**Kick-off: take-apart walking dinosaur that glows in the dark**

The museum and science-centre shops we supply want a small tyrannosaur at pocket-money price. By day it is a coloured animal; with the lights out, its skeleton glows. Children from five up pull it to pieces, rebuild it, pose it and walk it across a table. Whether it strides by itself or in the child's hand is open, and the price decides.

Targets:

- 100,000 a year, at no more than US$1.80 each, packed, at our gate.
- Standing with its mouth shut, it fits our hanging pack: 120 mm long, 60 mm wide, 110 mm high. It weighs 60 g at most.
- Each leg swings at least 30 degrees forward and back, each arm 45 degrees. The mouth opens at least 20 degrees. Everything stays where the child leaves it.
- It stands on its own feet on a 5 degree slope, facing any way.
- It survives 80 N pressed straight down over the hips, 15 N sideways on a foot and 10 N sideways on a hand.
- It comes apart and goes together without tools. Nothing lets go below 4 N or needs more than 30 N, and it still holds after 50 rebuilds.
- After half an hour under a strong lamp, the skeleton can be made out in a dark bedroom for an hour.
- EN 71 and ASTM F963. A small-parts warning for under-threes is acceptable; sharp points are not.

It mates with no other product.

We have our own moulding hall and toolroom, with vacuum forming, die cutting, spray painting, pad printing and hand assembly beside them. Regular suppliers cover clockwork, small motors, electronics, die castings, wire springs, screws, textiles and packaging.

## Design

## What a child's hands ask of it

The glow is simple next to the handling. Three cases size the structure:

- 80 N on the back is 40 N per leg.
- 15 N sideways at the sole, 40.5 mm below the hip axis, is 608 N mm at the hip.
- 10 N on the farthest claw, 19 mm from the shoulder, is 190 N mm.

The same joints must hold a pose, yet let go under a child's pull. And a tyrannosaur has a big head over short feet, so balance governs the wall thicknesses.

## Four choices

| Question | Option | Verdict |
|---|---|---|
| Where the glow sits | Glow paint on an opaque body | Loses: there is no skeleton to take out |
| | Glowing bones inside clear skins | Chosen: lamp light gets in, glow gets out |
| How it strides | Clockwork in the trunk | Loses: an opaque drive hides the ribs, and drive, key and cranks are bought against a US$1.80 limit |
| | Legs swung by hand | Chosen |
| What carries a hip | Two sprung prongs alone, 4.2 x 2.6 mm at the root | Loses: 608 / (2 x 2.6 x 4.2² / 6) = 40 MPa, about the yield of ABS |
| | A stiff journal, with the prongs beside it | Chosen: about 10 MPa |
| What closes the shells | Tight pins | Loses: with ±0.05 mm on pin and hole, 0.05 mm of grip becomes anything from 0.05 loose to 0.15 tight |
| | Sprung pins that click behind a ledge | Chosen |

## Keeping the head from tipping it over

The hips sit 40.5 mm up, and the toes reach 18.2 mm ahead of them. I estimate the centre of mass at 47.6 mm up and 8.2 mm behind the toes. A 5 degree slope uses 47.6 x tan 5° = 4.2 mm of that, leaving 4 mm.

One gram halfway along the snout, about 35 mm ahead of the centre of mass, moves it 35 / 48 = 0.7 mm forward. Six grams there would spend the margin. So the skull is hollow, the head skin is 1.2 mm against 1.5 mm for trunk, thighs and shins, and the spine has a solid core through rump and tail.

Width follows from the hips: flank rings 12.8 mm from the middle, leg seams at 19 mm and shoes 7.5 mm deep beyond them make 53 mm.

## Hips: one part carries, another grips

A 10 mm journal on the inner leg skin turns in a sleeve 6.8 mm long. Two slots leave an I-section of about 64 mm³, with its flanges above and below when the leg stands. The foot's side load gives 608 / 64 = 10 MPa. The press on the back, taken at the shoe's outer edge, gives 40 x 13.7 / 64 = 9 MPa. The peak is higher: an estimated 22 MPa at 110 N, so 16 at 80 N.

A prong lies in each slot. Its barb bears on a 35 degree ramp and draws two flat rings together. I estimate 3.4 N per prong:

- Pull between the rings: 2 x 3.4 x tan 35° = 4.8 N.
- Friction at 0.3: 0.3 x 4.8 x 8.3 at the rings, plus about as much at the barbs, is 24 N mm.
- Need: about 34 g of upper body, 15 mm ahead of the hips, is 5 N mm over both.

## Shoulders and jaw

The bone compound is filled with pigment and less tough than clear ABS. So the arm's peg is a stiff 5 mm journal, and the spring is a leaf in the chest skin that presses into a groove behind the peg's head. It gives about 4 N mm; a 1 g arm needs about 0.1. The claw load puts 190 / 12 = 16 MPa in the peg.

The jaw's springs are bone, because the bone lies between the cheek skins and the neck: two arms press 30 degree cones into seats there. At an estimated 2.3 N each they hold 2 x 0.3 x 2.3 / sin 30° x 1.78 = 4.9 N mm, against 0.7 for the jaw's weight. They spread only 0.7 mm a side to snap on, and their roots have a 2 mm radius. A shelf on the throat stops the open jaw by its bone, so the stop does not pry the jaw skin off.

## Shells that open and close

A click pin tapers from 2.0 to 1.4 mm over 6 mm and carries a 0.25 mm nib. It bends 0.28 mm as it passes the ledge: 2.7 N x 6 mm / 0.785 mm³ = a nominal 21 MPa at the root, an estimated 24 to 29 at its peak, and almost nothing afterwards. Plain pins only locate.

Each pin of the body and leg skins lets go at an estimated 5.5 N. Four close the body (22 N) and three a leg (16 N); the skull's two hold about 9 N together. Fingernail notches in the body and leg seams let a child peel them open.

## Seventeen mouldings, three compounds

At 100,000 a year every piece earns a mould. Clear ABS suits the skins because their pins bend at every rebuild; general-purpose polystyrene is cheaper but would crack. The bones are ABS with strontium aluminate, since zinc sulphide fades well within the hour. That pigment is abrasive, so bone moulds get hardened gates.

| Pieces | Material | Injection moulding asks for |
|---|---|---|
| Body skins, 2 | Clear green ABS | Sideways draw, polished faces, seam pins on the left half |
| Skull halves, 2 | Glow ABS | Sideways draw, brow cored from the seam |
| Spine | Glow ABS | Two mirrored plates, gate at the tail |
| Jaw skin | Clear violet ABS | Upward draw, parting on the rim |
| Jaw bone | Glow ABS | Parting on the bite, pads under the cones |
| Arm bones, 2 | Glow ABS | Peg cored by the skin's pin hole |
| Arm skins, 2 | Clear violet ABS | Open towards the body |
| Leg bones, 2 | Glow ABS | Foot cored from below, narrow toe clefts filled |
| Outer leg skins, 2 | Clear violet ABS | Bosses that double as ankle detail |
| Inner leg skins, 2 | Clear violet ABS | Windows through the ring to form the barbs |

Sculpted faces lean 3 degrees at the seam, and journals have 0.6 degrees of draft. No part is bought in, and there are no cables. Iris and pupil are pad printed.

## Building and rebuilding

1. Close the skull halves over the spine's neck.
2. Click the jaw bone into its skin, each arm skin onto its bone, and each leg bone between its two skins.
3. Lay the skeleton in the right body skin and click on the left.
4. Snap on the jaw from the front, then push in arms and legs.

A child reverses this. Any piece can be replaced alone.

## Check against the brief

- **Volume:** not shown. 17 x 100,000 = 1.7 million mouldings a year have to be set against our machine and assembly hours.
- **Cost:** not costed; material, moulding, printing, assembly and packing have to be summed against US$1.80 before release. Hand-swung legs, no bought parts, and no glue or screws serve it.
- **Size:** met, 108 x 53 x 98 mm against 120 x 60 x 110, standing with the mouth shut.
- **Mass:** met by estimate, 48 g against 60.
- **Travel:** met with the other limbs at rest. Legs go 50 degrees forward and far past 30 back, arms 60 forward and 70 back, the jaw 25, against 30, 45 and 20. An arm swung back and a thigh swung forward meet sooner, and so do an arm swung forward and an open jaw.
- **Holding a pose:** to be tested; the sums rest on a friction of 0.3 and leave out creep, which slackens the springs and has to be worked out.
- **5 degree slope:** to be tested. I expect it to tip forward at about 10 degrees, its weakest direction.
- **80, 15 and 10 N:** not met outward on the toes, the rest to be tested; nominal stresses are 9, 10 and 16 MPa. Outward, 15 N on the toes pries the leg skins apart about the top of the thigh: 15 x 48 = 720 N mm, against 5.5 x (28 + 40 + 25) = 512 from the three pins. These need a deeper catch, for 8 N each. Outward, 10 N on a hand exceeds the 7 N that frees an arm in a straight pull; that snap needs a sum with the arm's tilt, and a deeper catch if it fails.
- **4 to 30 N:** to be tested. Estimates are 19 N for a leg, 7 N for an arm, and for the jaw 6 N sideways or 27 N straight forward. The hold of jaw and arm skins on their bones, and every closing push, are still to be calculated.
- **50 rebuilds:** to be tested, above all on the skull's pins and the jaw's arms, which are springs of the less tough bone compound.
- **Glow for an hour:** to be tested, above all behind the violet skins, which absorb green, the glow's own colour; if it fails there, they need a paler tint.
- **EN 71 and ASTM F963:** to be tested. Lower teeth end in 1.3 mm flats, and the pack carries the small-parts warning.

Two trade-offs stay. A leg leaves its hip at 19 N but its skins part at 16 N, so a child who pulls on the outer skin alone opens the leg instead. The body seam, at 22 N, is only a little stronger than the hip. Both click together again. And a core drawn from the seam cannot reach all of the head skin's brow: an estimated 3.4 mm stays solid there and may sink, so the brow must become shallower unless a mould-filling study clears it.

design.py (build123d, millimetres) builds the pieces and their assembly, and ends with product, the parts list, where each made piece names the folder of its shop programs. Its other words: bodies: what moves as one, the first standing still; joins: how the copies of a body hold; joints: a tree, each at 0 in the pose drawn; holds_by: the pair that keeps a setting, or hand, or load; lifted: off the floor for this move; stops: copies that meet at the end of a range; order: each copy with the way it comes from, and how far; show: about six seconds of the product at work; yearly: how many are made in a year; spec: the ratings, loads, sizes and flows of such a product. Part 1 of 2:

FILE: design.py
"""A take-apart T. rex, with phosphorescent bones inside clear skins, posed by hand on five friction pivots.

Every piece is drawn as seen from the animal's left: X toward the tail, Y up, Z out to the side. Right-hand pieces are mirrored.
A hollow piece is its outside less its room; the room carries the bosses and ribs as hollows, as the mould's core does.
It has no motor, spring or electric part: light charges the bones, and a hand moves jaw, arms and legs.
Its limbs are small parts, so it is not for children under three.
"""
import math
from functools import cache
from itertools import accumulate

from build123d import *


# ---- walls and fits
WALL, STOUT_WALL = 1.2, 1.5  # skins: the head is light and trunk and legs are stout, for balance
BONE_WALL = 1.2
RIB = 1.0
GAP = 0.3  # bone to skin
DRAFT = math.tan(math.radians(1))
LEAN = math.tan(math.radians(3))  # draft of the sculpted faces at their parting line
STEEP = math.tan(math.radians(0.6))  # draft of journals and springs
LEAD = 0.3  # lead-in of pins and holes
PLAY = 0.15  # comes off the diameter of a plain pin or a journal
PIN_D, PIN_L = 2.0, 2.0  # plain pins only locate
BOSS_D, POST_D, TIE_W = 3.8, 2.8, 2.4  # round a socket, under a pin, and where either joins the wall beside it
# Shells are held shut by click pins: a tapered spring on a flared foot, whose nib clicks behind a ledge in a through hole.
# It bends 0.28 with 2.7 N, at 24 to 29 MPa, only while it passes the ledge, and lets go at 5.5 N: the body opens at 22 N, a leg at 16, the skull at 9.
CLICK_L, CLICK_TIP_D, CLICK_FOOT, CLICK_PRELOAD, CLICK_BOSS_D = 6.0, 1.4, 1.1, 0.03, 4.2
NIB, NIB_RAMP, NIB_LAND, NIB_NOSE = 0.25, 55, 0.15, 0.8  # height, angle of its back, and lengths of its crest and lead-in
NOTCH_L, NOTCH_W = 8, 1.2  # gaps in the seams for a fingernail
CREASE_W, CREASE_DEEP, WELT_W, WELT_PROUD = 0.8, 0.3, 0.8, 0.3  # fine lines, sunk and raised
PAST = 0.5  # a room reaches this far past its parting plane
THROUGH = 18  # ribs and bosses are drawn this far, through to the wall
TIE = 5.0  # from a boss to the wall beside it

# ---- axes: X and height, and how far each face lies from the middle plane
HIP, SHOULDER, JAW = (0, 40.5), (-21, 42.5), (-22.5, 59)
HIP_FACE, SHOULDER_FACE, JAW_FACE = 12.8, 11.0, 8.8
SIDE_PLAY = 0.1  # between an arm and the chest
LEG_PLANE = 19.0  # where the skins of a leg part
# A limb turns on a stiff journal in a long sleeve, which takes its loads. Separate springs, drawn as moulded, bear on a ramp:
# they draw the limb home, hold its pose by friction, and let go under a straight pull. All sums take a friction of 0.3.
# A hip's journal is an I-beam with a prong on each side of its web, and the prongs draw two flat rings together.
# Each presses with 3.4 N at 10 MPa (25 as it clicks), and the hip holds 24 N mm and pulls off at 19 N.
# The journal bears 20 N sideways at the foot, and 110 N on the toy's back at 22 MPa.
HIP_D, HIP_L, HIP_WEB, HIP_FILLET, HIP_RING_D, HIP_RING_W = 10.0, 6.8, 1.5, 0.6, 18.0, 1.4
PRONG_W, PRONG_ROOT, PRONG_TIP, PRONG_GAP, PRONG_R = 4.2, 2.6, 1.5, 1.0, 4.2  # width, thicknesses, the slot round it, and radius of its back
HIP_PRELOAD, BARB, BARB_RAMP = 0.3, 0.3, 35
BARB_NOSE, BARB_LEAD = 2.4, 16  # length and angle of the lead-in: shallow, for a push on the barb bends the prong outward
# A shoulder's journal is a round peg on a cone, and a leaf of the body skin lies in the groove behind its head.
# It presses with 1.4 N at 10 MPa (20 as it clicks), and the shoulder holds 4.4 N mm and pulls off at 7 N. The peg bears 15 N at the claw.
SHOULDER_D, SHOULDER_L, SHOULDER_CONE_D, SHOULDER_CONE = 5.2, 6.8, 5.8, 30
GROOVE_D, GROOVE_AT, PEG_HEAD_D, PEG_RAMP, PEG_L = 4.2, 8.1, 4.8, 40, 9.6  # lengths from the arm's back
LEAF_WAY, LEAF_W, LEAF_ROOT, LEAF_TIP, LEAF_GAP, LEAF_PRELOAD, LEAF_CATCH = 305, 2.4, 1.3, 0.7, 0.8, 0.25, 0.25
SLEEVE_WALL = 1.2
# The arms of the jaw bone are springs too, drawn as moulded: each presses a cone into a seat in the neck.
# They are of the glow compound, so their roots are rounded and the seats are shallow.
STUB_D, STUB_CONE, STUB_RING_D, STUB_PAD = 4.2, 30, 6.4, 0.45
STUB_SEAT_D, STUB_SEAT, STUB_PRELOAD = 3.8, 0.4, 0.3
JAW_TILT = 5  # of the shut jaw's mould, chin up
JAW_RANGE, SHOULDER_RANGE, HIP_RANGE = [0, 25], [-60, 70], [-50, 181]  # each ends where two pieces meet
# The centre of mass lies 8.2 behind the toes and 47.6 up: it tips forward at 10 degrees, back at 12 and sideways at 27.

# ---- body skin. A pod is a tip, rows of (X and Y on one rim, X and Y on the other, height, fullness), and a tip.
HEAD = [(-58.4, 81), (-57.3, 76, -57.4, 85.2, 4.8, 0.6), (-54, 70, -53.5, 89.2, 8.7, 0.62), (-47, 64, -47, 91.7, 11.8, 0.67),
        (-38, 60, -38, 93.2, 14.5, 0.72), (-28, 58, -28, 94.8, 16.7, 0.77), (-19, 58.5, -19, 94, 17, 0.78),
        (-12, 61, -12.3, 88.8, 14.2, 0.72), (-7.5, 65, -8, 82.5, 8, 0.62), (-5.9, 72)]
TRUNK = [(-20, 78), (-28, 73, -12.5, 73, 7, 0.6), (-31.2, 65.5, -9.3, 65.5, 8.4, 0.62), (-31.6, 58, -10.4, 60.2, 8.3, 0.64),
         (-30.4, 51, -10, 57.2, 8.5, 0.66), (-28, 43.5, -7, 56.2, 9.4, 0.68), (-23.5, 33.5, -3, 56.6, 10.5, 0.66),
         (-14.5, 25.6, 1.5, 56.5, 11.6, 0.63), (-3, 23.8, 6, 55.7, 12.2, 0.62), (6.5, 27, 11, 54.5, 11.9, 0.6),
         (13, 31.4, 16.5, 52.3, 11, 0.59), (20, 33.5, 22, 49, 9.4, 0.58), (26, 32.4, 27.5, 45.4, 7.9, 0.58),
         (33, 31.7, 33, 43.5, 6.7, 0.58), (40, 32.8, 38.5, 43.9, 6, 0.58), (45.5, 36, 42.3, 45.6, 5.5, 0.6),
         (48.7, 40.8, 45.3, 46.6, 4.4, 0.62), (48.4, 45.3)]
LIP = [(-62, 81.3), (-55, 78.4), (-45, 74), (-36.5, 70), (-33, 67.6), (-30.3, 66.8), (-26.5, 69.2), (-22.5, 70.1), (-18, 69.1),
       (-13.5, 66.3), (-8.5, 64.7), (-3, 64)]
LIP_RIDGE, LIP_PROUD = [(-62, 72), (-62, 83.6), (-55, 81), (-48, 78.6), (-41.5, 75.4), (-36, 71.6), (-34, 64)], 0.4
MOUTH = [(-62, 76), (-29.5, 64.8), (-29.5, 80), (-62, 90)]  # the head is open underneath here, for the teeth
GULLET, GULLET_HIGH = [(-33, 65.3), (-26, 65.3), (-26, 73), (-33, 73)], 2.4  # a notch where the throat would end in a feather edge
# scallops: front foot, peak, rear foot, how far the root lies under them, half thickness
SNOUT_CREST = [((-54.5, 87.7), (-46.4, 95.3), (-43, 91), 5, 2.6), ((-48.5, 90.6), (-41, 96.8), (-37, 92), 5, 2.9),
               ((-42, 92.5), (-32.8, 97.8), (-28, 93.8), 5.5, 3.3)]
BACK_CREST = [((-4.5, 55.3), (6.6, 59.5), (9, 54), 4.5, 2.8), ((4.5, 55), (14.8, 58.5), (16, 51.5), 4.5, 2.8),
              ((12, 53.5), (21.8, 55.6), (22, 48), 4.5, 2.7), ((19, 50.5), (27.3, 51.8), (26.5, 45), 4, 2.5),
              ((24, 48), (30.5, 47), (30.3, 42.3), 3, 2.2)]
BROW = [(-35.3, 88), (-32.8, 86.3, -33.6, 91.6, 2.6, 0.5), (-29.5, 86.5, -29.5, 94.9, 4.6, 0.5), (-24.5, 86.5, -24.5, 96.2, 5.4, 0.48),
        (-19.5, 85.2, -17.3, 95.1, 5.4, 0.48), (-15.5, 83, -13, 89.6, 4.4, 0.5), (-12.5, 81.3, -10.5, 85, 2.6, 0.5), (-10.4, 81.8)]
BROW_PLANE = 9.5  # its crown line
BROW_CORE = [(-30.2, 90.3), (-28.8, 92.6), (-24.5, 93.6), (-20.5, 93.1), (-17, 91.3), (-14.5, 88.1), (-15.4, 85.6), (-18, 85.6), (-22, 87.2), (-28, 88)]
BROW_CORE_HIGH = 13.0
BROW_CREASE = [(-31, 91.4), (-29, 91.8), (-26, 91.3), (-22.3, 89.8), (-19, 88.3)]
SNOUT_CREASE = [(-39, 87.4), (-37.9, 85.5), (-37.3, 83), (-37.4, 80.5), (-38, 78)]
TAIL_CREASES = [[(34.8, 45), (35.1, 42), (35.6, 38)], [(39.2, 45.5), (40.4, 42.8), (42.2, 39.6)]]
EYE, EYE_D, EYE_RING_D, EYE_HIGH = (-28.6, 82.5), 11.0, 14.0, 1.3  # iris and pupil are printed
NOSTRIL, NOSTRIL_R, NOSTRIL_HIGH, DIMPLE_R, DIMPLE_DEEP = (-42.5, 86.2), 4.5, 0.8, 2.5, 0.5
# ridges: their course, and their width
HEAD_RIDGES = [([(-55, 85.6), (-52.3, 87.3), (-47, 89), (-41, 89.9), (-36, 90.2), (-32.5, 90.2)], 2.0),
               ([(-13, 86), (-11.6, 82), (-11.3, 77), (-11.6, 72), (-12.6, 68.5), (-13.5, 66.8)], 2.0)]
BACK_RIDGE, RIDGE_PROUD = ([(-3, 54.2), (1, 54.2), (7, 53.3), (12.5, 51.3), (17, 48.7), (21, 46.8)], 2.2), 0.8
HIP_WELT = [(-12.4, 48.8), (-9.8, 50.9), (-7.5, 52.4), (-3, 52.1), (4.3, 51.2), (10.4, 49.9), (11.9, 48)]
NAPE_WELT = [(-16.5, 79.3), (-13.5, 80), (-10.5, 80.7), (-8.3, 81.1)]
SEAM_PINS = [((-50, 88.4), 100), ((-35, 91.3), 90), ((26.6, 43.3), 55)]  # place, and the way to the wall that it joins
SEAM_SOCKET = 5.5  # their sockets core the bosses out as far as this, or to the wall
# click pins of the left skin: place, the way to the wall, which the nib faces too, and depth of the ledge in the right skin
SEAM_CLICKS = [((-11, 76), 5, 1.5), ((-25.5, 47.8), 195, 2.6), ((-5.6, 27.3), 270, 3.0), ((45, 41.7), 335, 3.2)]
SEAM_TIES = [RIB, TIE_W, TIE_W, BOSS_D]  # widths that join their bosses to the wall: wide where the gap would leave thin steel
SEAM_NOTCHES = [((-13.5, 25.7), -23), ((38.5, 33), 15)]  # under belly and tail: place and angle
# A shelf on the throat stops the open jaw by its bone, so the stop's force does not pass through the jaw skin.
SHELF_TIP, SHELF_L, SHELF_DROP = -14.3, 8.0, 0.1  # X in the jaw, length, and depth under the line of the bone's floor
SHELF_END, SHELF_ROOT, SHELF_W = 1.2, 2.8, 9.0  # thicknesses and width
SPINE_POSTS = [(-15.5, 45), (9, 46.5)]
HUB_FACE, HUB_D, HUB_ROOM = 6.5, 4.4, (-3.8, 3.2, 4.8)  # the spine's hubs on these posts, and the gap in its ribs over them: from, to and width
# ribs that steady the spine: from, to, how far they stop from the middle plane
SKIN_RIBS = [((-15, 84), (-15.6, 66), 13.2), ((-10.5, 56.5), (-13, 53), 6.8), ((6.4, 56), (5.3, 49), 8.4), ((35.8, 44), (35.9, 41.6), GAP),
             ((36.1, 34.2), (36.3, 31.5), GAP), ((29.6, 34.1), (28.9, 31.5), GAP)]

# ---- skull
SKULL = [(-56.3, 77), (-55.6, 72.5, -55.2, 82.6, 3.9, 0.62), (-52.5, 67.5, -52, 85, 6.8, 0.66), (-46, 62.5, -46.5, 87.3, 9.6, 0.7),
         (-37, 60, -37, 88.7, 12.2, 0.72), (-28, 60, -28, 90.5, 13.9, 0.77), (-21, 61, -21, 89.4, 13.3, 0.77),
         (-16.8, 66, -16.8, 84.5, 9, 0.68), (-15, 76)]
GUM = [(-60, 79.6), (-55, 77.6), (-45, 73.3), (-37.5, 70.2), (-33, 68.9), (-29.5, 69.4), (-26, 71.3), (-22.5, 71.9), (-18, 71), (-12, 67.5)]
SKULL_BROW = [(-35, 87), (-33, 85.3, -33.2, 89.3, 10.2, 0.7), (-28.5, 84.8, -28.5, 91.4, 12.4, 0.66), (-23, 83.6, -22, 90.4, 13.2, 0.68),
              (-19.6, 81.6, -17.8, 86.4, 12.2, 0.72), (-17.3, 81.6)]
SKULL_HOLLOW, HOLLOW_DEEP = [(-50.5, 80.4), (-49.3, 81.6), (-46, 83.2), (-42, 84.5), (-38.8, 84.6), (-37.3, 82.3), (-37.4, 78.5), (-38.6, 75.5), (-41.5, 75.4),
                             (-46, 77.3), (-49.6, 79)], 0.5
BROW_POCKET = ((-25.2, 86.4), 11, 4.6, -12), 10.9  # cores out the brow: centre, length, width and angle; its height
SKULL_NOSTRIL, SKULL_EYE_D, SKULL_EYE_RING_D = (-49.5, 84.2), 10.0, 12.5
UPPER_TEETH = [(-55, 74), (-52.4, 72.4), (-49.2, 70.8), (-45.9, 69.6), (-42.6, 68.5), (-39.3, 67.3), (-36, 66.4), (-32.8, 66)]  # their tips
TOOTH_W, TOOTH_L, TOOTH_RAKE, TOOTH_PROUD, TOOTH_EDGE, TOOTH_GAP = 3.6, 6.0, 12, 0.35, 1.0, 0.8
CRANIUM = [(-35.5, 72.5), (-12, 74), (-12, 95), (-35.5, 95)]  # here the wall is light; snout and teeth are stout
TOOTH_LAND, TOOTH_LAND_HIGH = [(-54.1, 70), (-50, 70), (-50, 74.5), (-54.1, 74.5)], 4.4  # blunts the second tooth's inner edge
NECK_CLICK, NECK_PIN = (-21.2, 76.7), (-22, 82.3)  # their posts pass through the spine
NECK_HOLE_D, NECK_SOCKET = 3.0, 10.3  # the spine's holes for them, and the depth of the plain pin's socket
SNOUT_CLICK = (-46, 81), 180, 1.0  # place, the way that its nib faces, and depth of its ledge

# ---- spine
WEB, WEB_EDGE = 1.2, 0.6  # half thickness
BACKBONE = [(-22, 85.8), (-19, 83.5), (-17.5, 77), (-17.3, 70), (-16, 64), (-14, 58), (-10, 53.5), (-1, 53.2), (9, 51.5), (17, 47.3), (23, 42.6),
            (29, 40), (36, 39.6), (40.5, 41), (42.7, 41), (42.7, 38.8), (37, 36.4), (30, 36.2), (22, 38.2), (13, 38), (5, 35), (-4, 35.5), (-9, 42.5),
            (-16, 42), (-21.8, 44), (-23.2, 50.5), (-24.5, 60), (-24.5, 70), (-24.7, 78), (-24.8, 83.3)]
# neck bones, ribs and tail bones: one end, the other, height, thickness
NECK_BONES = [((-27.5, 67), (-14.8, 67), 4.4, 2.1), ((-28.8, 63), (-12.7, 63.7), 4.9, 2.1), ((-28.5, 59), (-12.7, 60.4), 5, 2.1),
              ((-28, 54.7), (-12.5, 57.1), 5.1, 2.1), ((-27, 51), (-19, 52.4), 4, 2)]
RIBS = [((-23.9, 40.4), (-20.5, 49), 3.2, 2.6), ((-21, 34), (-15.7, 51.3), 5.6, 2.8), ((-17, 31), (-11.5, 53), 7, 2.9),
        ((-12.5, 29.3), (-7.7, 53.5), 8.4, 3.1), ((-8, 28.8), (-3.9, 53.6), 9.2, 3.1), ((-3.5, 29.3), (-0.1, 53.6), 9.5, 3.1),
        ((1, 30), (3.7, 53.3), 9.7, 3.1), ((5.3, 31.7), (7.4, 52.6), 9.9, 3), ((9.2, 33.7), (10.8, 51.7), 9.7, 2.2),
        ((12.2, 34.8), (13.5, 50.6), 9.1, 1.6), ((14.8, 36), (16, 49.4), 8.6, 1.6), ((17.4, 36.6), (18.5, 47.8), 8, 1.6),
        ((20, 36.6), (21, 46), 7.4, 1.6), ((22.6, 36.1), (23.5, 44), 6.7, 1.6)]
RIDGE = [(-12.5, 52), (-10, 50.8, -10.2, 53.7, 3.4, 0.7), (-2, 51, -2, 54, 4.2, 0.7), (7.5, 49.9, 8, 52.9, 4.2, 0.7), (15, 47, 16.3, 49.7, 3.7, 0.7),
         (20.3, 43.3, 22.2, 45.7, 2.4, 0.7), (23, 42.8)]
# the solid core of rump and tail, which weighs against the head
RUMP = [(2, 43), (4.5, 36.6, 5, 49.4, 2, 0.85), (12.5, 38.6, 13.5, 48.2, 2.2, 0.85), (21.5, 38.8, 22.3, 42.4, 2.2, 0.85), (29.5, 36.7, 29.8, 39.5, 2.2, 0.8),
        (36.5, 36.9, 36.2, 39.2, 2, 0.8), (40.6, 38.4, 40, 40.3, 1.7, 0.7), (42, 39.9)]
TAIL_BONES = [((25.3, 35.3), (26.1, 41.3), 5.9, 1.8), ((28.2, 34.6), (28.9, 41.2), 5.4, 1.9), ((31.3, 34.3), (31.7, 41.2), 4.9, 2),
              ((34.5, 34.4), (34.5, 41), 4.5, 2), ((37.7, 35), (37.2, 41.2), 4.2, 1.9), ((40.9, 36.2), (39.7, 41.9), 3.8, 1.8)]
HIP_POCKET = [(-9.3, 33.8), (3.7, 33.8), (3.5, 30), (7.5, 30), (8.8, 47.2), (-6.9, 47.2)]  # room for the hip's sleeve
PEG_POCKET = [(-26, 47), (-26, 39.5), (-17.9, 37.4), (-16.7, 42.7), (-17.9, 43.2), (-19.2, 45.2)]  # room for the shoulder's peg and leaf

# ---- jaw, about its pivot. Its pods hang from JAW_TOP, and their rows give X and the side.
JAW_TOP, JAW_THROUGH = 11.5, 26
JAW_WALL = 1.3
CHIN = [(-34.9, 0), (-33.9, -4, -33.9, 4, 7.6, 0.76), (-31.6, -6.8, -31.6, 6.8, 10.2, 0.78), (-26, -10, -26, 10, 13, 0.76),
        (-19, -12.6, -19, 12.6, 16.6, 0.75), (-12, -14.6, -12, 14.6, 21, 0.72), (-5, -14.6, -5, 14.6, 22.4, 0.68),
        (1, -10, 1, 10, 18, 0.6), (4.5, 0)]
CHEEK = [(-13, 0), (-11.8, -3.8, -11.8, 3.8, 14.5, 0.76), (-8, -6.3, -8, 6.3, 20.6, 0.78), (-2, -7.3, -2, 7.3, 21.6, 0.8),
         (3.5, -7, 3.5, 7, 19.2, 0.8), (7.7, -4.9, 7.7, 4.9, 13.5, 0.8), (9.3, 0)]
CHEEK_SIDE = 9.4
JAW_RIM = [(-37, 9.7), (-33, 9.2), (-26, 7.8), (-19, 6.2), (-12, 5.1), (-7.6, 4.6), (-4, 7), (0, 8), (4, 7.4), (7, 5.2), (8.6, 1.5), (9.6, -2.5)]
NECK_SLOT, SLOT_FRONT, SLOT_L, SLOT_R = 11.4, -11.6, 30, 8  # the neck passes here: half width, front, length and corner
JAW_CLICKS, JAW_STOUT = [(-26, 180, 3.6), (-19, 0, 1.2)], 1.2  # X, the way that the nib faces and depth of the ledge
COLLAR_DROP, JAW_PIN_CORE = 0.6, (1.2, 2.2)  # how far their sockets stand out under the jaw bone; diameter and depth of the hole in a pin's foot
JAW_RIBS = [(-26, 4.7, 3.6), (-18, 2.4, 3.6), (-12, -1.5, 6.2)]  # X, top, and where each begins beside the middle; the bone rests on the first
CHEEK_RIB, CHEEK_RIB_SIDE = 0, 13.5  # it leaves a spring arm the 0.7 that it spreads to snap on, and 0.5 more
CHEEK_FOOT, CHEEK_FOOT_TOP = 11.3, -5.9  # the rib's foot carries the bone under its pivot
JAW_PANEL, JAW_PANEL_PROUD = [(-27, 9), (-26.3, 5.7), (-24.7, 3.4), (-21, 1.1), (-17.5, -0.2), (-13.5, -0.3), (-9, 1)], 0.3
MANDIBLE = [(-32.4, 0), (-31.3, 3.3), (-27, 6.6), (-20, 9.4), (-12, 11.4), (-5, 12), (2, 12), (10, 12)]
MANDIBLE_WALL = 2.0  # stout, for it springs, and the teeth grow out of it
BITE, BITE_SLOPE = 3.2, 13  # top of the jaw bone over the pivot, and its rise to the chin
MANDIBLE_DEEP, TRANSOM = 4.4, -13.4  # a cross wall ends its floor, and lands on the throat's shelf
TRANSOM_FILLET = 2.0  # at the root of each spring arm
JAW_PLATE_TOP = [(-9.5, 4), (-7, 6.2), (-4, 8.6), (0, 9.6), (3.8, 8.4), (5.5, 5), (5.5, 0.5)]
JAW_PLATE_BOTTOM = [(5.7, 2.5), (4.3, -1.7), (1.8, -4.7), (-3, -6.2), (-7.2, -4.6), (-9.8, -0.4), (-13.5, 1.9)]
LOWER_TEETH = [(-29.8, 1.7), (-26.8, 4.2), (-23.2, 6), (-19.6, 7.3), (-16, 8.4)]
LOWER_TOOTH_D, LOWER_TOOTH_H, LOWER_TOOTH_TIP = 2.4, 2.0, 1.3  # blunt, for a child's fingers

# ---- arm, about its shoulder
ARM = [(0, 4.4, 1), (3, 3.4, 1), (4.4, 0.2, 1), (3.9, -3.6, 1), (1.6, -6.4, 1), (-1.8, -7.8, 0.8), (-5, -8.5, 0.4), (-6.1, -9.6), (-6.3, -12),
       (-7, -13.7), (-8.5, -14.3), (-10, -13.5), (-11.1, -12.3), (-12.7, -12.7), (-14.6, -11.9), (-15.4, -9.5, 0.2), (-14.4, -6.7, 0.5),
       (-11.8, -4.5, 0.6), (-8.6, -3.1, 0.7), (-5.9, -2.3, 0.8), (-4.5, -0.2, 1), (-2.8, 2.9, 1)]
ARM_BONE = [(0, 3, 1), (2.2, 2.3, 1), (3, 0, 1), (2.6, -3.1, 1), (0.8, -5.3, 1), (-2, -6.4, 0.8), (-5.3, -7.2, 0.4), (-7.2, -8.6),
            (-7.6, -11), (-7.8, -12.4), (-8.6, -12.9), (-9.4, -12.1), (-10, -9.7), (-11, -8.4), (-12, -9.5), (-12.3, -10.8), (-13.1, -11.3),
            (-13.9, -10.4), (-13.7, -8.1, 0.4), (-11.4, -5.9, 0.5), (-8.2, -4.6, 0.7), (-5, -3.5, 0.8), (-3.3, -0.7, 1), (-1.9, 2, 1)]
ARM_HIGH, ARM_EDGE, ARM_WALL, ARM_BONE_EDGE = 4.2, 1.5, 1.1, 0.5
HAND_PIN = (-9.2, -7.1)
# The skin's pin at the shoulder is a click pin that reaches down inside the peg. Its nib faces across the arm, the way that the skin rocks least.
# Two nibs inside the rim keep the hand end down: they click under the bone's edge, and the skin's walls are their springs.
ARM_CLICK_WAY = 310
ARM_NIBS = [((-8.2, -4.6), 104), ((-2, -6.4), 283)]  # a point of the bone's edge, and the way out from it
ARM_NIB, ARM_NIB_W, ARM_NIB_RAMP, ARM_NIB_PLAY = 0.2, 1.6, 15, 0.04  # height, width, angle of its back, and play of the pad above it
CLAW_RIB, CLAW_CREASE = ((-11.1, -12), (-11, -9.8)), 0.4  # between the claws

# ---- leg, about its parting plane, with X = 0 under the hip and Y = 0 on the floor
THIGH = [(1, 53), (-4.8, 51.7, 6.3, 51.3, 3.9, 0.62), (-9.3, 47.5, 10.3, 46.6, 5.6, 0.66), (-11.3, 41.7, 11.6, 40.3, 6.2, 0.68),
         (-12.9, 35.8, 9.8, 34.2, 6.1, 0.68), (-13.7, 30.3, 5.8, 28.9, 5.7, 0.68), (-11.8, 25.3, 0.5, 24.7, 4.9, 0.68), (-6.3, 22)]
SHIN = [(-3, 34), (-8, 29.5, 3, 33, 3.6, 0.7), (-7.6, 23, 7, 29.5, 4.4, 0.75), (-3.3, 18.9, 11.5, 22.8, 4.7, 0.75), (-0.9, 16, 14, 18.6, 4.7, 0.75),
        (-0.7, 12.3, 13.1, 13.3, 4.6, 0.75), (0.5, 8.5, 12.4, 9, 4.2, 0.72), (3, 5.5, 10.5, 5.5, 3, 0.65), (6.5, 4.3)]
SHOE = [(-18, 4.5), (-15, -3, -15, 11.5, 6.6, 0.82), (-8, -4, -8, 12.9, 7.5, 0.87), (-1, -4, -1, 13.4, 7.3, 0.87), (6, -2.5, 6, 13, 6.1, 0.84),
        (11, -0.5, 11, 10.8, 4.4, 0.76), (13.3, 1.6, 13.1, 7.4, 2.6, 0.68), (13.9, 4.2)]
SOLE = [(-20, 0), (0.5, 0), (8, 1.1), (16, 3)]
SHOE_FRONT, SHOE_SWEEP = -11, 27  # the opening for the toes, and its angle in plan
SOLE_FRONT, SOLE_NOTCH = -7.4, 4.5  # where the sole begins, and how high it is cut back
INNER_THIGH = 0.9  # the inner half's depth, as a part of the outer's
KNEE_CAP, KNEE_PROUD = [(-11.9, 35.3), (-10, 35.7), (-8.4, 35.5), (-7.9, 34), (-8, 31.2), (-9.2, 29.2), (-10.3, 27.4), (-11.7, 27.3), (-12.7, 29), (-13, 31.5), (-12.6, 33.8)], 0.6
SHIN_CREASE, CUFF_CREASE = [(-2.8, 21.9), (-0.6, 20.5), (1.8, 19.1)], [(-1.6, 11.6), (-4, 11.3), (-5.8, 10.7), (-6.4, 9.2)]
THIGH_RIBS = [((1.5, 44.6), (2, 53)), ((-5.1, 41.2), (-12, 40.4)), ((4.2, 37.2), (10, 33))]  # from the fence to the wall
CALF_PLATE, CALF_HIGH, CALF_EDGE = [(1.6, 24.6), (3.6, 26.8), (6, 28.4), (8.4, 25.8), (10.8, 22.3), (9.6, 20.3), (7.3, 20), (4.3, 22)], 5.0, 0.8
LEG_BOSS_HIGH, ANKLE_PIN = 5.3, ((1.2, 13.2), 160)  # place, and the way to the wall that it joins
LEG_CLICKS = [((5.6, 24.8), 110, 4.0), ((9.4, 13), 290, 4.0)]  # click pins of the inner skin: place, the way that the nib faces, and depth of the ledge
LEG_TIES = [35, 0]  # the way from their bosses to the wall
KNEE_CLICK = (-4.4, 27.8), 200, 1.5  # of the outer skin, through the bone
STUDS, STUD_D = [(-4.2, 30.6), (5.2, 11.6)], 1.6  # they hold the bone down at knee and ankle
LEG_NOTCHES = [((0.5, 52.3), 0), ((5, 1.2), 8)]  # in the inner skin, over the thigh and in the sole: place and angle
SHANK = [(-0.6, 44.3), (2.2, 43.4), (4.3, 43.5), (5.6, 41.2), (4.8, 38.6), (2.8, 37.2), (0.5, 33.5), (-0.9, 29.6), (-0.4, 26.2), (2.3, 23.4), (5.5, 22),
         (8.2, 20.8), (8.6, 18), (7.2, 14.8), (7.2, 11), (7, 8.6), (5, 8), (3.2, 8.8), (3.1, 12.5), (3.1, 17), (0, 20.6), (-4.5, 24.5), (-7.4, 28), (-5.6, 32.2),
         (-3.7, 37), (-4.2, 40.5), (-3.2, 43.2)]
SHANK_OUT, SHANK_IN, SHANK_EDGE = 2.0, 1.3, 0.9  # thickness each side of the parting plane, and rounding
LEG_FACE = LEG_PLANE - HIP_FACE
HIP_TIP, HUB_RIBS = 16.0, [60, 120, 240, 300]  # the end of the journal and its prongs, and the ribs round its foot
LOBE_HIGH, LOBE_EDGE = 3.1, 1.2
LOBES = [((-0.5, 40.6), 6.6, LOBE_HIGH), ((3, 40.8), 4.4, 2.8)]  # head of the thigh bone: centre, diameter, height
FENCE, FENCE_FOOT = [(0.4, 26.8), (0, 29.6), (1.3, 33.2), (3.4, 36.5), (5.6, 38.1), (6.5, 41.3), (4.8, 44.3), (2.2, 44.5), (-0.7, 45.2), (-3.9, 43.8), (-5.1, 40.5),
                     (-4.7, 37), (-6.4, 32.6), (-8.3, 28), (-5.3, 24)], 1.5
FEMUR_PANEL, PANEL_PROUD = [*FENCE[:-1], (-6.2, 25.6), (-2.6, 25.2)], 0.35
# the foot's pods stand on the floor, and their rows give X and the side
INSTEP = [(-8.5, 0), (-7.3, -4.4, -7.3, 4.4, 9, 0.78), (-4, -5.8, -4, 5.8, 11, 0.84), (4, -4.7, 4, 4.7, 10.4, 0.82), (9.9, -3, 9.9, 3, 8.6, 0.75), (12, 0)]
FOOT_CORE = [(-14.3, 0), (-12.6, -1.7, -12.6, 1.7, 4, 0.62), (-8, -2.8, -8, 2.8, 6.2, 0.7), (-2, -2.7, -2, 2.7, 8.1, 0.74), (4, -1.8, 4, 1.8, 7.5, 0.74),
             (7, -1.1, 7, 1.1, 6, 0.7), (8, 0)]
TOES, TOE_W = [(-18.2, -3.2, 10.1), (-17, 0, 10.8), (-14, 3.2, 9.4)], 4.7  # tip, side, height
TOE_ROOT = -3.5  # the toes grow as far back as this
TOE_WEBS, TOE_WEB_W = [(-16.6, -1.6, 9.7), (-13.6, 1.6, 9.2)], 2.6  # they fill the clefts where these would be narrower than 0.8


# ---------------------------------------------------------------- sculpting
def xy(point):
    return point.X, point.Y


def closed_course(points, steps):
    """Point and direction along a smooth closed curve; steps are the runs from each point to the next."""
    marks = [0, *accumulate(steps * 3)]
    curve, lap = Edge.make_spline(points * 3 + points[:1], parameters=marks).geom_adaptor(), sum(steps)
    return lambda t: (Vector(curve.Value(lap + t)), Vector(curve.DN(lap + t, 1)))


def inward(points):
    """Turns a direction along this outline into the unit normal that points into it."""
    turn = math.copysign(1, sum(p.cross(q).Z for p, q in zip(points, points[1:] + points[:1])))
    return lambda way: Vector(-way.Y, way.X).normalized() * turn


def arch(a, b, high, full, foot):
    """A section from rim a over to rim b. Fullness 0.55 is an ellipse, 0.85 nearly square."""
    a, b, up = Vector(a.X, a.Y, foot), Vector(b.X, b.Y, foot), Vector(0, 0, high - foot)
    half = (b - a) / 2
    lean = half * min(LEAN * full * up.Z / half.length, (1 - full) * 0.8)
    poles = [a, a + lean + up * full, a + half * (1 - full) + up, b - half * (1 - full) + up, b - lean + up * full, b]
    return Edge.make_bspline(poles, [0, 0, 0, 0, 1, 1, 2, 2, 2, 2], 3)


def pod(rows, wall=0.0, foot=0.0, depth=1.0):
    """A rounded body that stands on Z = foot, lofted from tip to tip; with wall, what lies so far inside it."""
    first, *inner, last = rows
    rim = [Vector(first), *(Vector(r[0], r[1], r[4] * depth) for r in inner), Vector(last), *(Vector(r[2], r[3], -r[4] * depth) for r in inner[::-1])]
    gaps = [(q - p).length for p, q in zip(rim, rim[1:] + rim[:1])]
    steps = [(g + h) / 2 for g, h in zip(gaps, gaps[::-1])]
    course, normal = closed_course(rim, steps), inward(rim)
    marks, fulls = [0, *accumulate(steps)], [r[5] for r in (inner[0], *inner, inner[-1])]
    stations = [(marks[k] + steps[k] * j / 3, fulls[k] + (fulls[k + 1] - fulls[k]) * j / 3) for k in range(len(rows) - 1) for j in range(3)]
    sections = []
    for t, full in [(steps[0] / 9, fulls[0]), *stations[1:], (marks[len(rows) - 1] - steps[len(rows) - 2] / 9, fulls[-1])]:
        (a, along_a), (b, along_b) = course(t), course(-t)
        high = a.Z - wall * math.cos(math.atan2(along_a.Z, (along_a - along_b).length / 2))
        sections.append(arch(a + normal(along_a) * wall, b + normal(along_b) * wall, high, full, foot))
    hide = Shell.make_loft([Wire([section]) for section in sections]).face()
    *rims, tip_a, tip_b = hide.edges().sort_by(lambda edge: (edge @ 0.5).Z)
    chords = [Edge.make_line(tip @ 0, tip @ 1) for tip in (tip_a, tip_b)]
    return Solid(Shell([hide, Face(Wire([tip_a, chords[0]])), Face(Wire([tip_b, chords[1]])), Face(Wire(rims + chords))])).fix()


def room(rows, wall=WALL, depth=1.0):
    return pod(rows, wall, -PAST, depth)


def slab(outline, high, edge, inset=0.0, foot=0.0, levels=6):
    """A flat-topped body with a rounded edge, on a smooth outline. A point's third number widens the rounding there."""
    rim = [Vector(p) for p in outline]
    steps = [(q - p).length for p, q in zip(rim, rim[1:] + rim[:1])]
    course, normal = closed_course(rim, steps), inward(rim)
    marks = [m + s * f for m, s in zip([0, *accumulate(steps)], steps) for f in (0, 0.5)]
    rise, contours = high - foot, []
    for t in (k / levels for k in range(levels + 1)):
        z = foot + rise * t * (1.9 - 0.9 * t)
        points = [Vector(p.X, p.Y, z) + normal(way) * (inset + 1.5 * DRAFT * (z - foot) + (edge + p.Z) * t ** 3) for p, way in map(course, marks)]
        contours.append(Wire([Edge.make_spline(points, periodic=True, parameters=[*marks, sum(steps)])]))
    return Solid.make_loft(contours)


def oval(centre, length, width, angle=0):
    """The outline of a slot with round ends."""
    end = [Vector((length - width) / 2, 0) + Vector(width / 2, 0).rotate(Axis.Z, a) for a in (-72, -36, 0, 36, 72)]
    return [Vector(centre) + p.rotate(Axis.Z, angle + turn) for turn in (0, 180) for p in end]


def drawn(face, start, end, drift=(0, 0)):
    """The face drawn out along Z; it drifts sideways by the draft."""
    way = Vector(drift[0] * DRAFT, drift[1] * DRAFT, 1)
    return Solid.extrude(face.moved(Pos(way * start)), way * (end - start))


def beyond(line, far, smooth=True, reach=0):
    """The face between a line and the height far; it runs on level for reach at both ends."""
    points = [Vector(p) for p in line]
    edges = [Edge.make_spline(points)] if smooth else Wire.make_polygon(points, close=False).edges()
    a, b = points[0] - Vector(reach, 0), points[-1] + Vector(reach, 0)
    frame = [b, (b.X, far), (a.X, far), a]
    return Face(Wire([*edges, *Wire.make_polygon([points[-1], *frame, points[0]] if reach else frame, close=False).edges()]))


def above(line, lift=0.0, smooth=True):
    """What lies over a line of the side view; its underside has draft."""
    return drawn(beyond(line, 110, smooth).moved(Pos(0, lift)), -2, 22, (0, 1))


def surface(body, at):
    """The plane that touches a body where a point of the side view lies on it."""
    point, normal = max(body.find_intersection_points(Axis((*at, 0), (0, 0, 1))), key=lambda hit: hit[0].Z)
    return Plane(point, z_dir=normal)


def scallop(front, peak, rear, root, high, wall=0.0):
    """One plate of a crest: it rises slowly from the front, and drops behind its peak. With wall, the pocket in it."""
    front, peak, rear = Vector(front), Vector(peak), Vector(rear)
    along = (rear - front).normalized()
    out = along.rotate(Axis.Z, 90)
    front, peak, rear = front + (along * 1.4 - out) * wall, peak - (along * 0.7 + out * 1.1) * wall, rear - (along + out * 0.8) * wall
    run, down = rear - front, out * -root
    rows = [(front + (peak - front) * 0.35 - down * 0.2, front + run * 0.2 + down * 0.65, 0.75), (front + (peak - front) * 0.72 - down * 0.2, front + run * 0.5 + down, 1),
            (peak, front + run * 0.75 + down * 0.9, 0.95), (peak + (rear - peak) * 0.4 + run * 0.05, front + run * 0.92 + down * 0.55, 0.65)]
    rows = [(*xy(a), *xy(b), (high - wall) * part, 0.55) for a, b, part in rows]
    return pod([xy(front), *rows, xy(rear + down * 0.1)], foot=-PAST * 0.8 if wall else 0)


def ridge(body, course, width):
    """A bead that follows a course of the side view over a body, and fades at both ends."""
    course, rows = [Vector(p) for p in course], []
    for before, p, after in zip(course, course[1:], course[2:]):
        side = (after - before).normalized().rotate(Axis.Z, 90) * width / 2
        rows.append((*xy(p + side), *xy(p - side), surface(body, xy(p)).origin.Z + RIDGE_PROUD, 0.9))
    return pod([xy(course[0]), *rows, xy(course[-1])])


def ribbon(course, thick, start, end):
    """A rib that follows a curve, with its free edge at Z = start."""
    path = Edge.make_spline([Vector(p) for p in course])
    marks = list(range(3 * len(course)))
    spots = [(path @ (k / marks[-1]), (path % (k / marks[-1])).rotate(Axis.Z, 90)) for k in marks]

    def level(z):
        sides = [[p + n * way * (thick / 2 + DRAFT * abs(z - start)) + Vector(0, 0, z) for p, n in spots] for way in (-1, 1)]
        return Wire([Edge.make_spline(sides[0], parameters=marks), Edge.make_line(sides[0][-1], sides[1][-1]),
                     Edge.make_spline(sides[1][::-1], parameters=marks), Edge.make_line(sides[1][0], sides[0][0])])

    return Solid.make_loft([level(start), level(end)], True)


def crease(rows, course, start=1):
    """What a shallow groove along a course takes out of a pod."""
    return ribbon(course, CREASE_W, start, THROUGH) - room(rows, CREASE_DEEP)


def welt(rows, course):
    """A fine raised line along a course over a pod."""
    return ribbon(course, WELT_W, THROUGH, 1) & pod(rows, -WELT_PROUD)


def blade(a, b, high, thick):
    """Rows of a rib or a vertebra from a to b."""
    a, b = Vector(a), Vector(b)
    side = (b - a).normalized().rotate(Axis.Z, 90) * thick / 2
    rows = [(a + (b - a) * along, wide, part) for along, wide, part in ((0.05, 0.7, 0.45), (0.2, 0.95, 0.82), (0.5, 1, 1), (0.8, 0.95, 0.82), (0.95, 0.7, 0.45))]
    return [xy(a), *((*xy(p + side * wide), *xy(p - side * wide), high * part, 0.86) for p, wide, part in rows), xy(b)]


def turned(*profile):
    """A body of revolution about Z, from points of (radius, Z)."""
    with BuildPart() as body:
        with BuildSketch(Plane.XZ):
            Polygon((0, profile[0][1]), *profile, (0, profile[-1][1]), align=None)
        revolve(axis=Axis.Z)
    return body.part


def boss(d, start, end):
    """d across at start, and growing by the draft toward end."""
    return turned((d / 2, start), (d / 2 + DRAFT * abs(end - start), end))


def run(rise, angle):
    """The length along Z of a ramp that stands at this angle to it."""
    return rise / math.tan(math.radians(angle))


def prism(profile, width):
    """A profile of (X, Z), drawn out to both sides."""
    with BuildPart() as body:
        with BuildSketch(Plane.XZ):
            Polygon(*profile, align=None)
        extrude(amount=width / 2, both=True)
    return body.part


def block(x0, x1, width, start, end):
    """A block from x0 to x1 at Z = start, which narrows by the draft toward end."""
    with BuildPart() as body:
        with BuildSketch(Plane.XY.offset(start)):
            with Locations(((x0 + x1) / 2, 0)):
                Rectangle(x1 - x0, width)
        extrude(amount=end - start, taper=math.degrees(math.atan(STEEP)))
    return body.part


def rings(*levels):
    """A body through circles of (X of the centre, radius, Z)."""
    with BuildPart() as body:
        for x, r, z in levels:
            with BuildSketch(Plane((x, 0, z))):
                Circle(r)
        loft(ruled=True)
    return body.part


def pin(length=PIN_L):
    """A plain pin with an eased root and a lead-in; it hangs from Z = 0."""
    r = (PIN_D - PLAY) / 2
    return turned((r + LEAD / 2, 0), (r, -LEAD / 2), (r - STEEP * length, LEAD - length), (r - LEAD, -length))


def socket(deep):
    """The hole for a plain pin that comes up through Z = 0."""
    r = PIN_D / 2
    return turned((r + LEAD / 2, -PAST / 2), (r + LEAD / 2, 0), (r, LEAD / 2), (r - STEEP * deep, deep))


def click_pin(ledge, stout=1.0):
    """A click pin on its post. It hangs through the mouth of its socket at Z = 0, and its nib faces +X."""
    root, r, foot = CLICK_L - ledge, CLICK_TIP_D * stout / 2, (PIN_D * (stout - 1) + POST_D) / 2
    crest = -ledge - run(NIB, NIB_RAMP)
    return rings((0, foot + STEEP * THROUGH, root + THROUGH), (0, foot, root + CLICK_FOOT), (0, PIN_D * stout / 2, root), (0, r, -ledge),
                 (NIB, r, crest), (NIB, r - STEEP, crest - NIB_LAND), (0, r - NIB, crest - NIB_LAND - NIB_NOSE))


def click_waist(ledge, stout):
    """The narrowest circle of a click pin's hole: it touches the pin under the nib, and lets it bend back."""
    r = CLICK_TIP_D * stout / 2
    front, back = r - CLICK_PRELOAD, -r - NIB - PLAY
    return (front + back) / 2, (front - back) / 2, ledge


def click_throat(ledge, stout=1.0):
    """That hole from its mouth at Z = 0 up to the ledge."""
    mouth = PIN_D * stout / 2 + PLAY
    return rings((0, mouth, -PAST / 2), (0, mouth, 0), click_waist(ledge, stout))


def click_bore(ledge, stout=1.0, deep=THROUGH):
    """That hole from the ledge on, where the nib lies."""
    x, waist, _ = click_waist(ledge, stout)
    r = waist - x + STEEP
    return rings((x, waist, ledge), (0, r, ledge + run(r - x - waist, NIB_RAMP)), (0, r + STEEP * deep, ledge + deep))


def facing(at, way, z=0.0):
    return Pos(*at, z) * Rot(Z=way)


def past_rim(parts):
    """What stands out over the parting plane."""
    return [part.split(Plane.XY, Keep.BOTTOM) for part in parts]


def notch(at, angle, high):
    """A gap in the rim, for a fingernail."""
    with BuildPart() as gap:
        with BuildSketch(Plane.XY.offset(-PAST / 2)):
            with Locations(at):
                Rectangle(NOTCH_L, 3 * STOUT_WALL, angle)
        extrude(amount=high + PAST / 2, taper=20)
    return gap.part


def cone_radius(depth):
    """Radius of the jaw's seat, so deep under its ring."""
    return STUB_SEAT_D / 2 - depth * math.tan(math.radians(STUB_CONE))


def fin(a, b, start, end, thick=RIB):
    """A straight rib from a to b, with its free edge at Z = start."""
    a, b = Vector(a), Vector(b)
    with BuildPart() as rib:
        with BuildSketch(Plane.XY.offset(start)):
            SlotCenterPoint((a + b) / 2, b, thick)
        extrude(amount=end - start, taper=-1)
    return rib.part


def tie(at, way, thick=TIE_W, start=0.0):
    """Joins a boss or a post to the wall beside it."""
    return fin(at, Vector(at) + Vector(TIE, 0).rotate(Axis.Z, way), start, THROUGH, thick)


def eye(d, ring_d, high):
    """A domed eye in its lid, on the plane that touches the head."""
    with BuildPart() as ball:
        with BuildSketch(Plane.XZ):
            with BuildLine():
                RadiusArc((0, high), (d / 2, 0), (d * d / 4 + high * high) / (2 * high))
                SagittaArc((d / 2, 0), (ring_d / 2, -0.5), 0.35)
                Polyline((ring_d / 2, -0.5), (ring_d / 2 + 0.9, -2.6), (0, -2.6), (0, high))
            make_face()
        revolve(axis=Axis.Z)
    return ball.part


def handed(part, left):
    return part if left else part.mirror(Plane.XY)


# ---------------------------------------------------------------- body skins
HIP_BORE, HIP_SEAT = HIP_D / 2 - STEEP * HIP_L, HIP_FACE - HIP_L  # radius and side of the sleeve's inner edge
HIP_SLEEVE_END = HIP_SEAT - run(BARB, BARB_RAMP)
SHOULDER_BORE, SHOULDER_SLEEVE_END = SHOULDER_D / 2, SHOULDER_FACE - SHOULDER_L
ARM_BACK = SHOULDER_FACE + SIDE_PLAY
LEAF_FACE, LEAF_FOOT = SHOULDER_BORE + PLAY / 2, SHOULDER_FACE - SLEEVE_WALL
LEAF_POCKET = LEAF_FACE + LEAF_ROOT + LEAF_GAP
AT_LEAF = facing(SHOULDER, LEAF_WAY)


def hip_bore():
    r = HIP_D / 2
    return turned((r + HIP_FILLET + LEAD, HIP_FACE + LEAD), (r, HIP_FACE - HIP_FILLET), (HIP_BORE, HIP_SEAT))


def hip_sleeve():
    """The sleeve inside the flank, with the ramp for the barbs in its end."""
    with BuildPart() as sleeve:
        add(boss(2 * (HIP_BORE + SLEEVE_WALL), HIP_SLEEVE_END, HIP_FACE))
        add(turned((HIP_BORE, HIP_SEAT), (HIP_BORE + BARB, HIP_SLEEVE_END)), mode=Mode.SUBTRACT)
    return sleeve.part


def shoulder_boss(start, end, grow=0.0):
    """The outline of the shoulder's sleeve and of the leaf's pocket beside it; it grows by the draft toward end."""
    with BuildPart() as body:
        with BuildSketch(Plane.XY.offset(start)):
            Circle(SHOULDER_BORE + SLEEVE_WALL + grow)
            RectangleRounded(LEAF_POCKET + RIB + grow, LEAF_W + 2 * (LEAF_GAP + RIB + grow), RIB + LEAD, align=(Align.MIN, Align.CENTER))
        extrude(amount=end - start, taper=-1)
    return body.part


def leaf_nib():
    """The leaf's inner side from its root down, as moulded: lead-in, crest, and the ramp that bears on the peg's head."""
    x = PEG_HEAD_D / 2 - LEAF_CATCH
    z, x = ARM_BACK - GROOVE_AT - run(x - GROOVE_D / 2, PEG_RAMP), x - LEAF_PRELOAD
    return [(LEAF_FACE, SHOULDER_SLEEVE_END), (x, z + NIB_LAND), (x, z), (LEAF_FACE, z - run(LEAF_FACE - x, PEG_RAMP))]


def within_leaf(profile):
    return prism(profile, 2 * LEAF_W) & block(-1, LEAF_POCKET, LEAF_W + 2 * STEEP * SHOULDER_L, SHOULDER_FACE + 1, 0)

def shoulder_bore():
    """The cone, the bore, and the room in front of the leaf."""
    cone = SHOULDER_CONE_D / 2
    seat = ARM_BACK - run(cone - SHOULDER_BORE, SHOULDER_CONE)
    foot, crest = leaf_nib()[:2]
    with BuildPart() as bore:
        add(turned((cone, ARM_BACK), (SHOULDER_BORE, seat), (SHOULDER_BORE - STEEP * (seat - foot[1]), foot[1])))
        add(within_leaf([(0, ARM_BACK), (LEAF_FACE + STEEP * SHOULDER_L, ARM_BACK), foot, crest, (0, crest[1])]))
    return bore.part


def shoulder_sleeve():
    """The sleeve inside the chest, and the leaf that hangs in a pocket of it."""
    nib = leaf_nib()
    back = LEAF_FACE + STEEP * SHOULDER_L + LEAF_ROOT
    with BuildPart() as sleeve:
        add(shoulder_boss(SHOULDER_SLEEVE_END, SHOULDER_FACE))
        add(block(1, LEAF_POCKET + 2 * STEEP * SHOULDER_L, LEAF_W + 2 * (LEAF_GAP + STEEP * SHOULDER_L), SHOULDER_SLEEVE_END - 1, LEAF_FOOT), mode=Mode.SUBTRACT)
        add(within_leaf([(0, LEAF_FOOT), (back + LEAD, LEAF_FOOT), (back, LEAF_FOOT - 2 * LEAD), (LEAF_FACE + LEAF_TIP, nib[3][1]), nib[3], nib[2], nib[1], (0, nib[1][1])]))
        add(shoulder_bore())
    return sleeve.part


def shelf():
    """The stop on the throat, drawn against the underside of the open jaw's bone."""
    root = SHELF_TIP + SHELF_L
    top = [(x, bite(x) - MANDIBLE_DEEP - SHELF_DROP) for x in (SHELF_TIP, root)]
    with BuildPart() as stop:
        with BuildSketch(Plane.XY.offset(SHELF_W / 2)):
            Polygon(*top, (root, top[1][1] - SHELF_ROOT), (SHELF_TIP, top[0][1] - SHELF_END), align=None)
        extrude(amount=-SHELF_W / 2, taper=-1)
    return facing(JAW, JAW_RANGE[1] - JAW_TILT) * stop.part


@cache
def body_form():
    head, trunk = pod(HEAD), pod(TRUNK)
    with BuildPart() as brow:
        add(pod(BROW))
        add(crease(BROW, BROW_CREASE), mode=Mode.SUBTRACT)
        add(pod(BROW).mirror(Plane.XY))
    with BuildPart() as skull_cap:
        add(head)
        add(crease(HEAD, SNOUT_CREASE), mode=Mode.SUBTRACT)
        add(pod(HEAD, -LIP_PROUD) & drawn(Face(Wire.make_polygon(LIP_RIDGE)), -1, 20, (0, -1)))
        for course, width in HEAD_RIDGES:
            add(ridge(head, course, width))
        add(welt(HEAD, NAPE_WELT))
        add(above(LIP), mode=Mode.INTERSECT)
        with Locations((0, 0, BROW_PLANE)):
            add(brow.part)
        with Locations(surface(head, EYE)):
            add(eye(EYE_D, EYE_RING_D, EYE_HIGH))
        with Locations(surface(head, NOSTRIL).offset(NOSTRIL_HIGH - NOSTRIL_R)):
            Sphere(NOSTRIL_R, 30, align=Align.NONE)
        with Locations(surface(head, NOSTRIL).offset(NOSTRIL_HIGH - DIMPLE_DEEP + DIMPLE_R)):
            Sphere(DIMPLE_R, mode=Mode.SUBTRACT)
        for plate in SNOUT_CREST:
            add(scallop(*plate))
    with BuildPart() as body:
        add(trunk)
        for course in TAIL_CREASES:
            add(crease(TRUNK, course, -PAST / 2), mode=Mode.SUBTRACT)
        add(ridge(trunk, *BACK_RIDGE))
        add(welt(TRUNK, HIP_WELT))
        for plate in BACK_CREST:
            add(scallop(*plate))
        add(skull_cap.part)
        # the bearings of the limbs, and the seat and the stop of the jaw
        with Locations(HIP):
            add(boss(HIP_RING_D, HIP_FACE, 6))
            add(hip_bore(), mode=Mode.SUBTRACT)
        with Locations(AT_LEAF):
            add(shoulder_boss(SHOULDER_FACE, SHOULDER_SLEEVE_END + 1))
            add(shoulder_bore(), mode=Mode.SUBTRACT)
        with Locations((*JAW, JAW_FACE)):
            add(turned((STUB_RING_D / 2 - 2 * LEAD, 0), (STUB_RING_D / 2 + 2 * WALL - 2 * LEAD, -2 * WALL)))
            add(turned((cone_radius(-LEAD), LEAD), (cone_radius(STUB_SEAT + STUB_PRELOAD + GAP), -STUB_SEAT - STUB_PRELOAD - GAP)), mode=Mode.SUBTRACT)
        add(shelf())
    return body.part


@cache
def body_outside(left):
    with BuildPart() as body:
        add(body_form())
        if not left:
            add([facing(at, way) * click_bore(ledge) for at, way, ledge in SEAM_CLICKS], mode=Mode.SUBTRACT)
    return body.part


@cache
def body_hollow():
    with BuildPart() as head:
        add(room(HEAD))
        mouth = drawn(Face(Wire.make_polygon(MOUTH)), -2, 22, (-1, 1))
        add(above(LIP, WALL) + mouth, mode=Mode.INTERSECT)
    with BuildPart() as hollow:
        add(room(TRUNK, STOUT_WALL))
        add(head.part)
        add(drawn(Face(Wire.make_polygon(GULLET)), -PAST / 2, GULLET_HIGH, (0, 1)))
        add(slab(BROW_CORE, BROW_CORE_HIGH, RIB, foot=-GAP, levels=12))
        for plate in SNOUT_CREST:
            add(scallop(*plate, WALL))
        for plate in BACK_CREST[:4]:
            add(scallop(*plate, STOUT_WALL))
        add([notch(at, angle, NOTCH_W / 2) for at, angle in SEAM_NOTCHES])
        with Locations(HIP):
            add(boss(HIP_RING_D - 2 * STOUT_WALL, HIP_FACE - STOUT_WALL, 6))
            add(hip_sleeve(), mode=Mode.SUBTRACT)
        with Locations(AT_LEAF):
            add(block(1, LEAF_POCKET + 2 * STEEP * SHOULDER_L, LEAF_W + 2 * (LEAF_GAP + STEEP * SHOULDER_L), SHOULDER_SLEEVE_END - 1, LEAF_FOOT))
            add(shoulder_sleeve(), mode=Mode.SUBTRACT)
        with Locations((*JAW, JAW_FACE)):
            add(turned((cone_radius(0) + GAP, -STOUT_WALL - 3 * GAP), (STUB_RING_D / 2, -WALL)), mode=Mode.SUBTRACT)
        with Locations(*((*at, HUB_FACE) for at in SPINE_POSTS)):
            add([boss(POST_D, 0, THROUGH), pin()], mode=Mode.SUBTRACT)
        for a, b, start in SKIN_RIBS:
            add(fin(a, b, start, THROUGH), mode=Mode.SUBTRACT)
    return hollow.part


def seam_clicks():
    return [facing(at, way) * click_pin(ledge) for at, way, ledge in SEAM_CLICKS]


def body_pins():
    return past_rim(seam_clicks()) + [Pos(at) * pin() for at, way in SEAM_PINS]


@cache
def body_room(left):
    with BuildPart() as hollow:
        add(body_hollow())
        if left:
            add([tie(at, way) for at, way in SEAM_PINS], mode=Mode.SUBTRACT)
            add(seam_clicks(), mode=Mode.SUBTRACT)
            add([tie(at, way, RIB, CLICK_L - ledge + CLICK_FOOT) for at, way, ledge in SEAM_CLICKS], mode=Mode.SUBTRACT)
        else:
            for at, way in SEAM_PINS:
                add(Pos(at) * boss(POST_D, PIN_L + GAP, -PAST / 2))
                add(Pos(at) * boss(BOSS_D, 0, THROUGH) + tie(at, way, RIB) - Pos(at) * socket(SEAM_SOCKET), mode=Mode.SUBTRACT)
            for (at, way, ledge), wide in zip(SEAM_CLICKS, SEAM_TIES):
                add(Pos(at) * boss(CLICK_BOSS_D, 0, THROUGH) + tie(at, way, wide), mode=Mode.SUBTRACT)
                add(facing(at, way) * click_throat(ledge))
    return hollow.part


def make_body_skin(left):
    with BuildPart() as skin:
        add(body_outside(left))
        add(body_room(left), mode=Mode.SUBTRACT)
        if left:
            add(body_pins())
    return handed(skin.part, left)


def make_body_skin_left():
    return make_body_skin(True)


def make_body_skin_right():
    return make_body_skin(False)


# ---------------------------------------------------------------- skull
def skull_catches(neck):
    """Place and ledge of the skull's two click pins; the one in the neck has its mouth on the far face of the spine."""
    at, way, ledge = SNOUT_CLICK
    return [(facing(at, way), ledge), (facing(NECK_CLICK, way + 180, neck), CLICK_L)]


def skull_posts():
    neck = Pos(*NECK_PIN, -WEB) * (turned((POST_D / 2, 0), (POST_D / 2 + STEEP * THROUGH, THROUGH)) + pin())
    return [place * click_pin(ledge) for place, ledge in skull_catches(-WEB)] + [neck]


@cache
def skull_outside(left):
    dome = pod(SKULL)
    with BuildPart() as skull:
        add(dome)
        add(slab(SKULL_HOLLOW, 16, 0.6, -0.4, 3).mirror(Plane.XY.offset(9.5)) - pod(SKULL, HOLLOW_DEEP), mode=Mode.SUBTRACT)
        add(above(GUM), mode=Mode.INTERSECT)
        add(pod(SKULL_BROW))
        with Locations(surface(dome, EYE)):
            add(eye(SKULL_EYE_D, SKULL_EYE_RING_D, EYE_HIGH))
        with Locations(surface(dome, SKULL_NOSTRIL).offset(DIMPLE_R - DIMPLE_DEEP)):
            Sphere(DIMPLE_R, mode=Mode.SUBTRACT)
        for tip in UPPER_TEETH:
            root = Vector(tip) + Vector(0, TOOTH_L / 2).rotate(Axis.Z, -TOOTH_RAKE)
            add(slab(oval(root, TOOTH_L, TOOTH_W, 90 - TOOTH_RAKE), surface(dome, xy(root)).origin.Z + TOOTH_PROUD, TOOTH_EDGE))
        if not left:
            add([place * click_bore(ledge) for place, ledge in skull_catches(WEB)], mode=Mode.SUBTRACT)
    return skull.part


@cache
def skull_room(left):
    with BuildPart() as hollow:
        add(room(SKULL, BONE_WALL) & drawn(Face(Wire.make_polygon(CRANIUM)), -1, THROUGH, (1, 1)))
        add(pod(SKULL, STOUT_WALL, -GAP))
        add(drawn(Face(Wire.make_polygon(TOOTH_LAND)), -PAST / 2, TOOTH_LAND_HIGH, (1, -1)))
        add(slab(oval(*BROW_POCKET[0]), BROW_POCKET[1], BONE_WALL, foot=-GAP, levels=12))
        with Locations((*UPPER_TEETH[0], 0)):
            Box(8, 8, TOOTH_GAP)  # gap between the front teeth
        add(fin(NECK_CLICK, NECK_PIN, WEB, THROUGH), mode=Mode.SUBTRACT)
        if left:
            add(skull_posts(), mode=Mode.SUBTRACT)
            add(tie(NECK_CLICK, 0, RIB, WEB + GAP), mode=Mode.SUBTRACT)  # so that the pin bends, and not its post
        else:
            for place, ledge in skull_catches(WEB):
                add(place * boss(CLICK_BOSS_D, 0, THROUGH), mode=Mode.SUBTRACT)
                add(place * click_throat(ledge))
            with Locations((*NECK_PIN, WEB)):
                add(boss(BOSS_D, 0, THROUGH), mode=Mode.SUBTRACT)
                add(socket(NECK_SOCKET))
    return hollow.part


def make_skull(left):
    with BuildPart() as skull:
        add(skull_outside(left))
        add(skull_room(left), mode=Mode.SUBTRACT)
        if left:
            add(past_rim(skull_posts()))
    return handed(skull.part, left)


def make_skull_left():
    return make_skull(True)


def make_skull_right():
    return make_skull(False)


# ---------------------------------------------------------------- spine
@cache
def spine_half():
    with BuildPart() as half:
        add(slab(BACKBONE, WEB, WEB_EDGE))
        add([pod(blade(*bone)) for bone in NECK_BONES + RIBS + TAIL_BONES])
        add(pod(RIDGE))
        add(pod(RUMP))
        for pocket, floor in ((HIP_POCKET, LEG_PLANE - HIP_TIP - GAP), (PEG_POCKET, WEB)):
            with BuildSketch(Plane.XY.offset(floor)):
                Polygon(*pocket, align=None)
            extrude(amount=HIP_FACE, taper=-1, mode=Mode.SUBTRACT)
        with Locations(*SPINE_POSTS):
            add(boss(HUB_D, HUB_FACE, 0))
            add(block(*HUB_ROOM, 12, HUB_FACE), mode=Mode.SUBTRACT)
        # room for the shoulder's sleeve
        with Locations(AT_LEAF):
            add(shoulder_boss(SHOULDER_SLEEVE_END - GAP, 12, GAP), mode=Mode.SUBTRACT)
        with Locations(*(Pos(*at, HUB_FACE) * Rot(X=180) for at in SPINE_POSTS)):
            add(socket(HUB_FACE - WEB), mode=Mode.SUBTRACT)
        with Locations(NECK_CLICK, NECK_PIN):
            Cylinder(NECK_HOLE_D / 2, 4 * WEB, mode=Mode.SUBTRACT)
    return half.part


def make_spine():
    with BuildPart() as spine:
        add(spine_half())
        mirror(about=Plane.XY)
    return spine.part


# ---------------------------------------------------------------- jaw
HANG = Plane((0, JAW_TOP, 0), x_dir=(1, 0, 0), z_dir=(0, -1, 0))
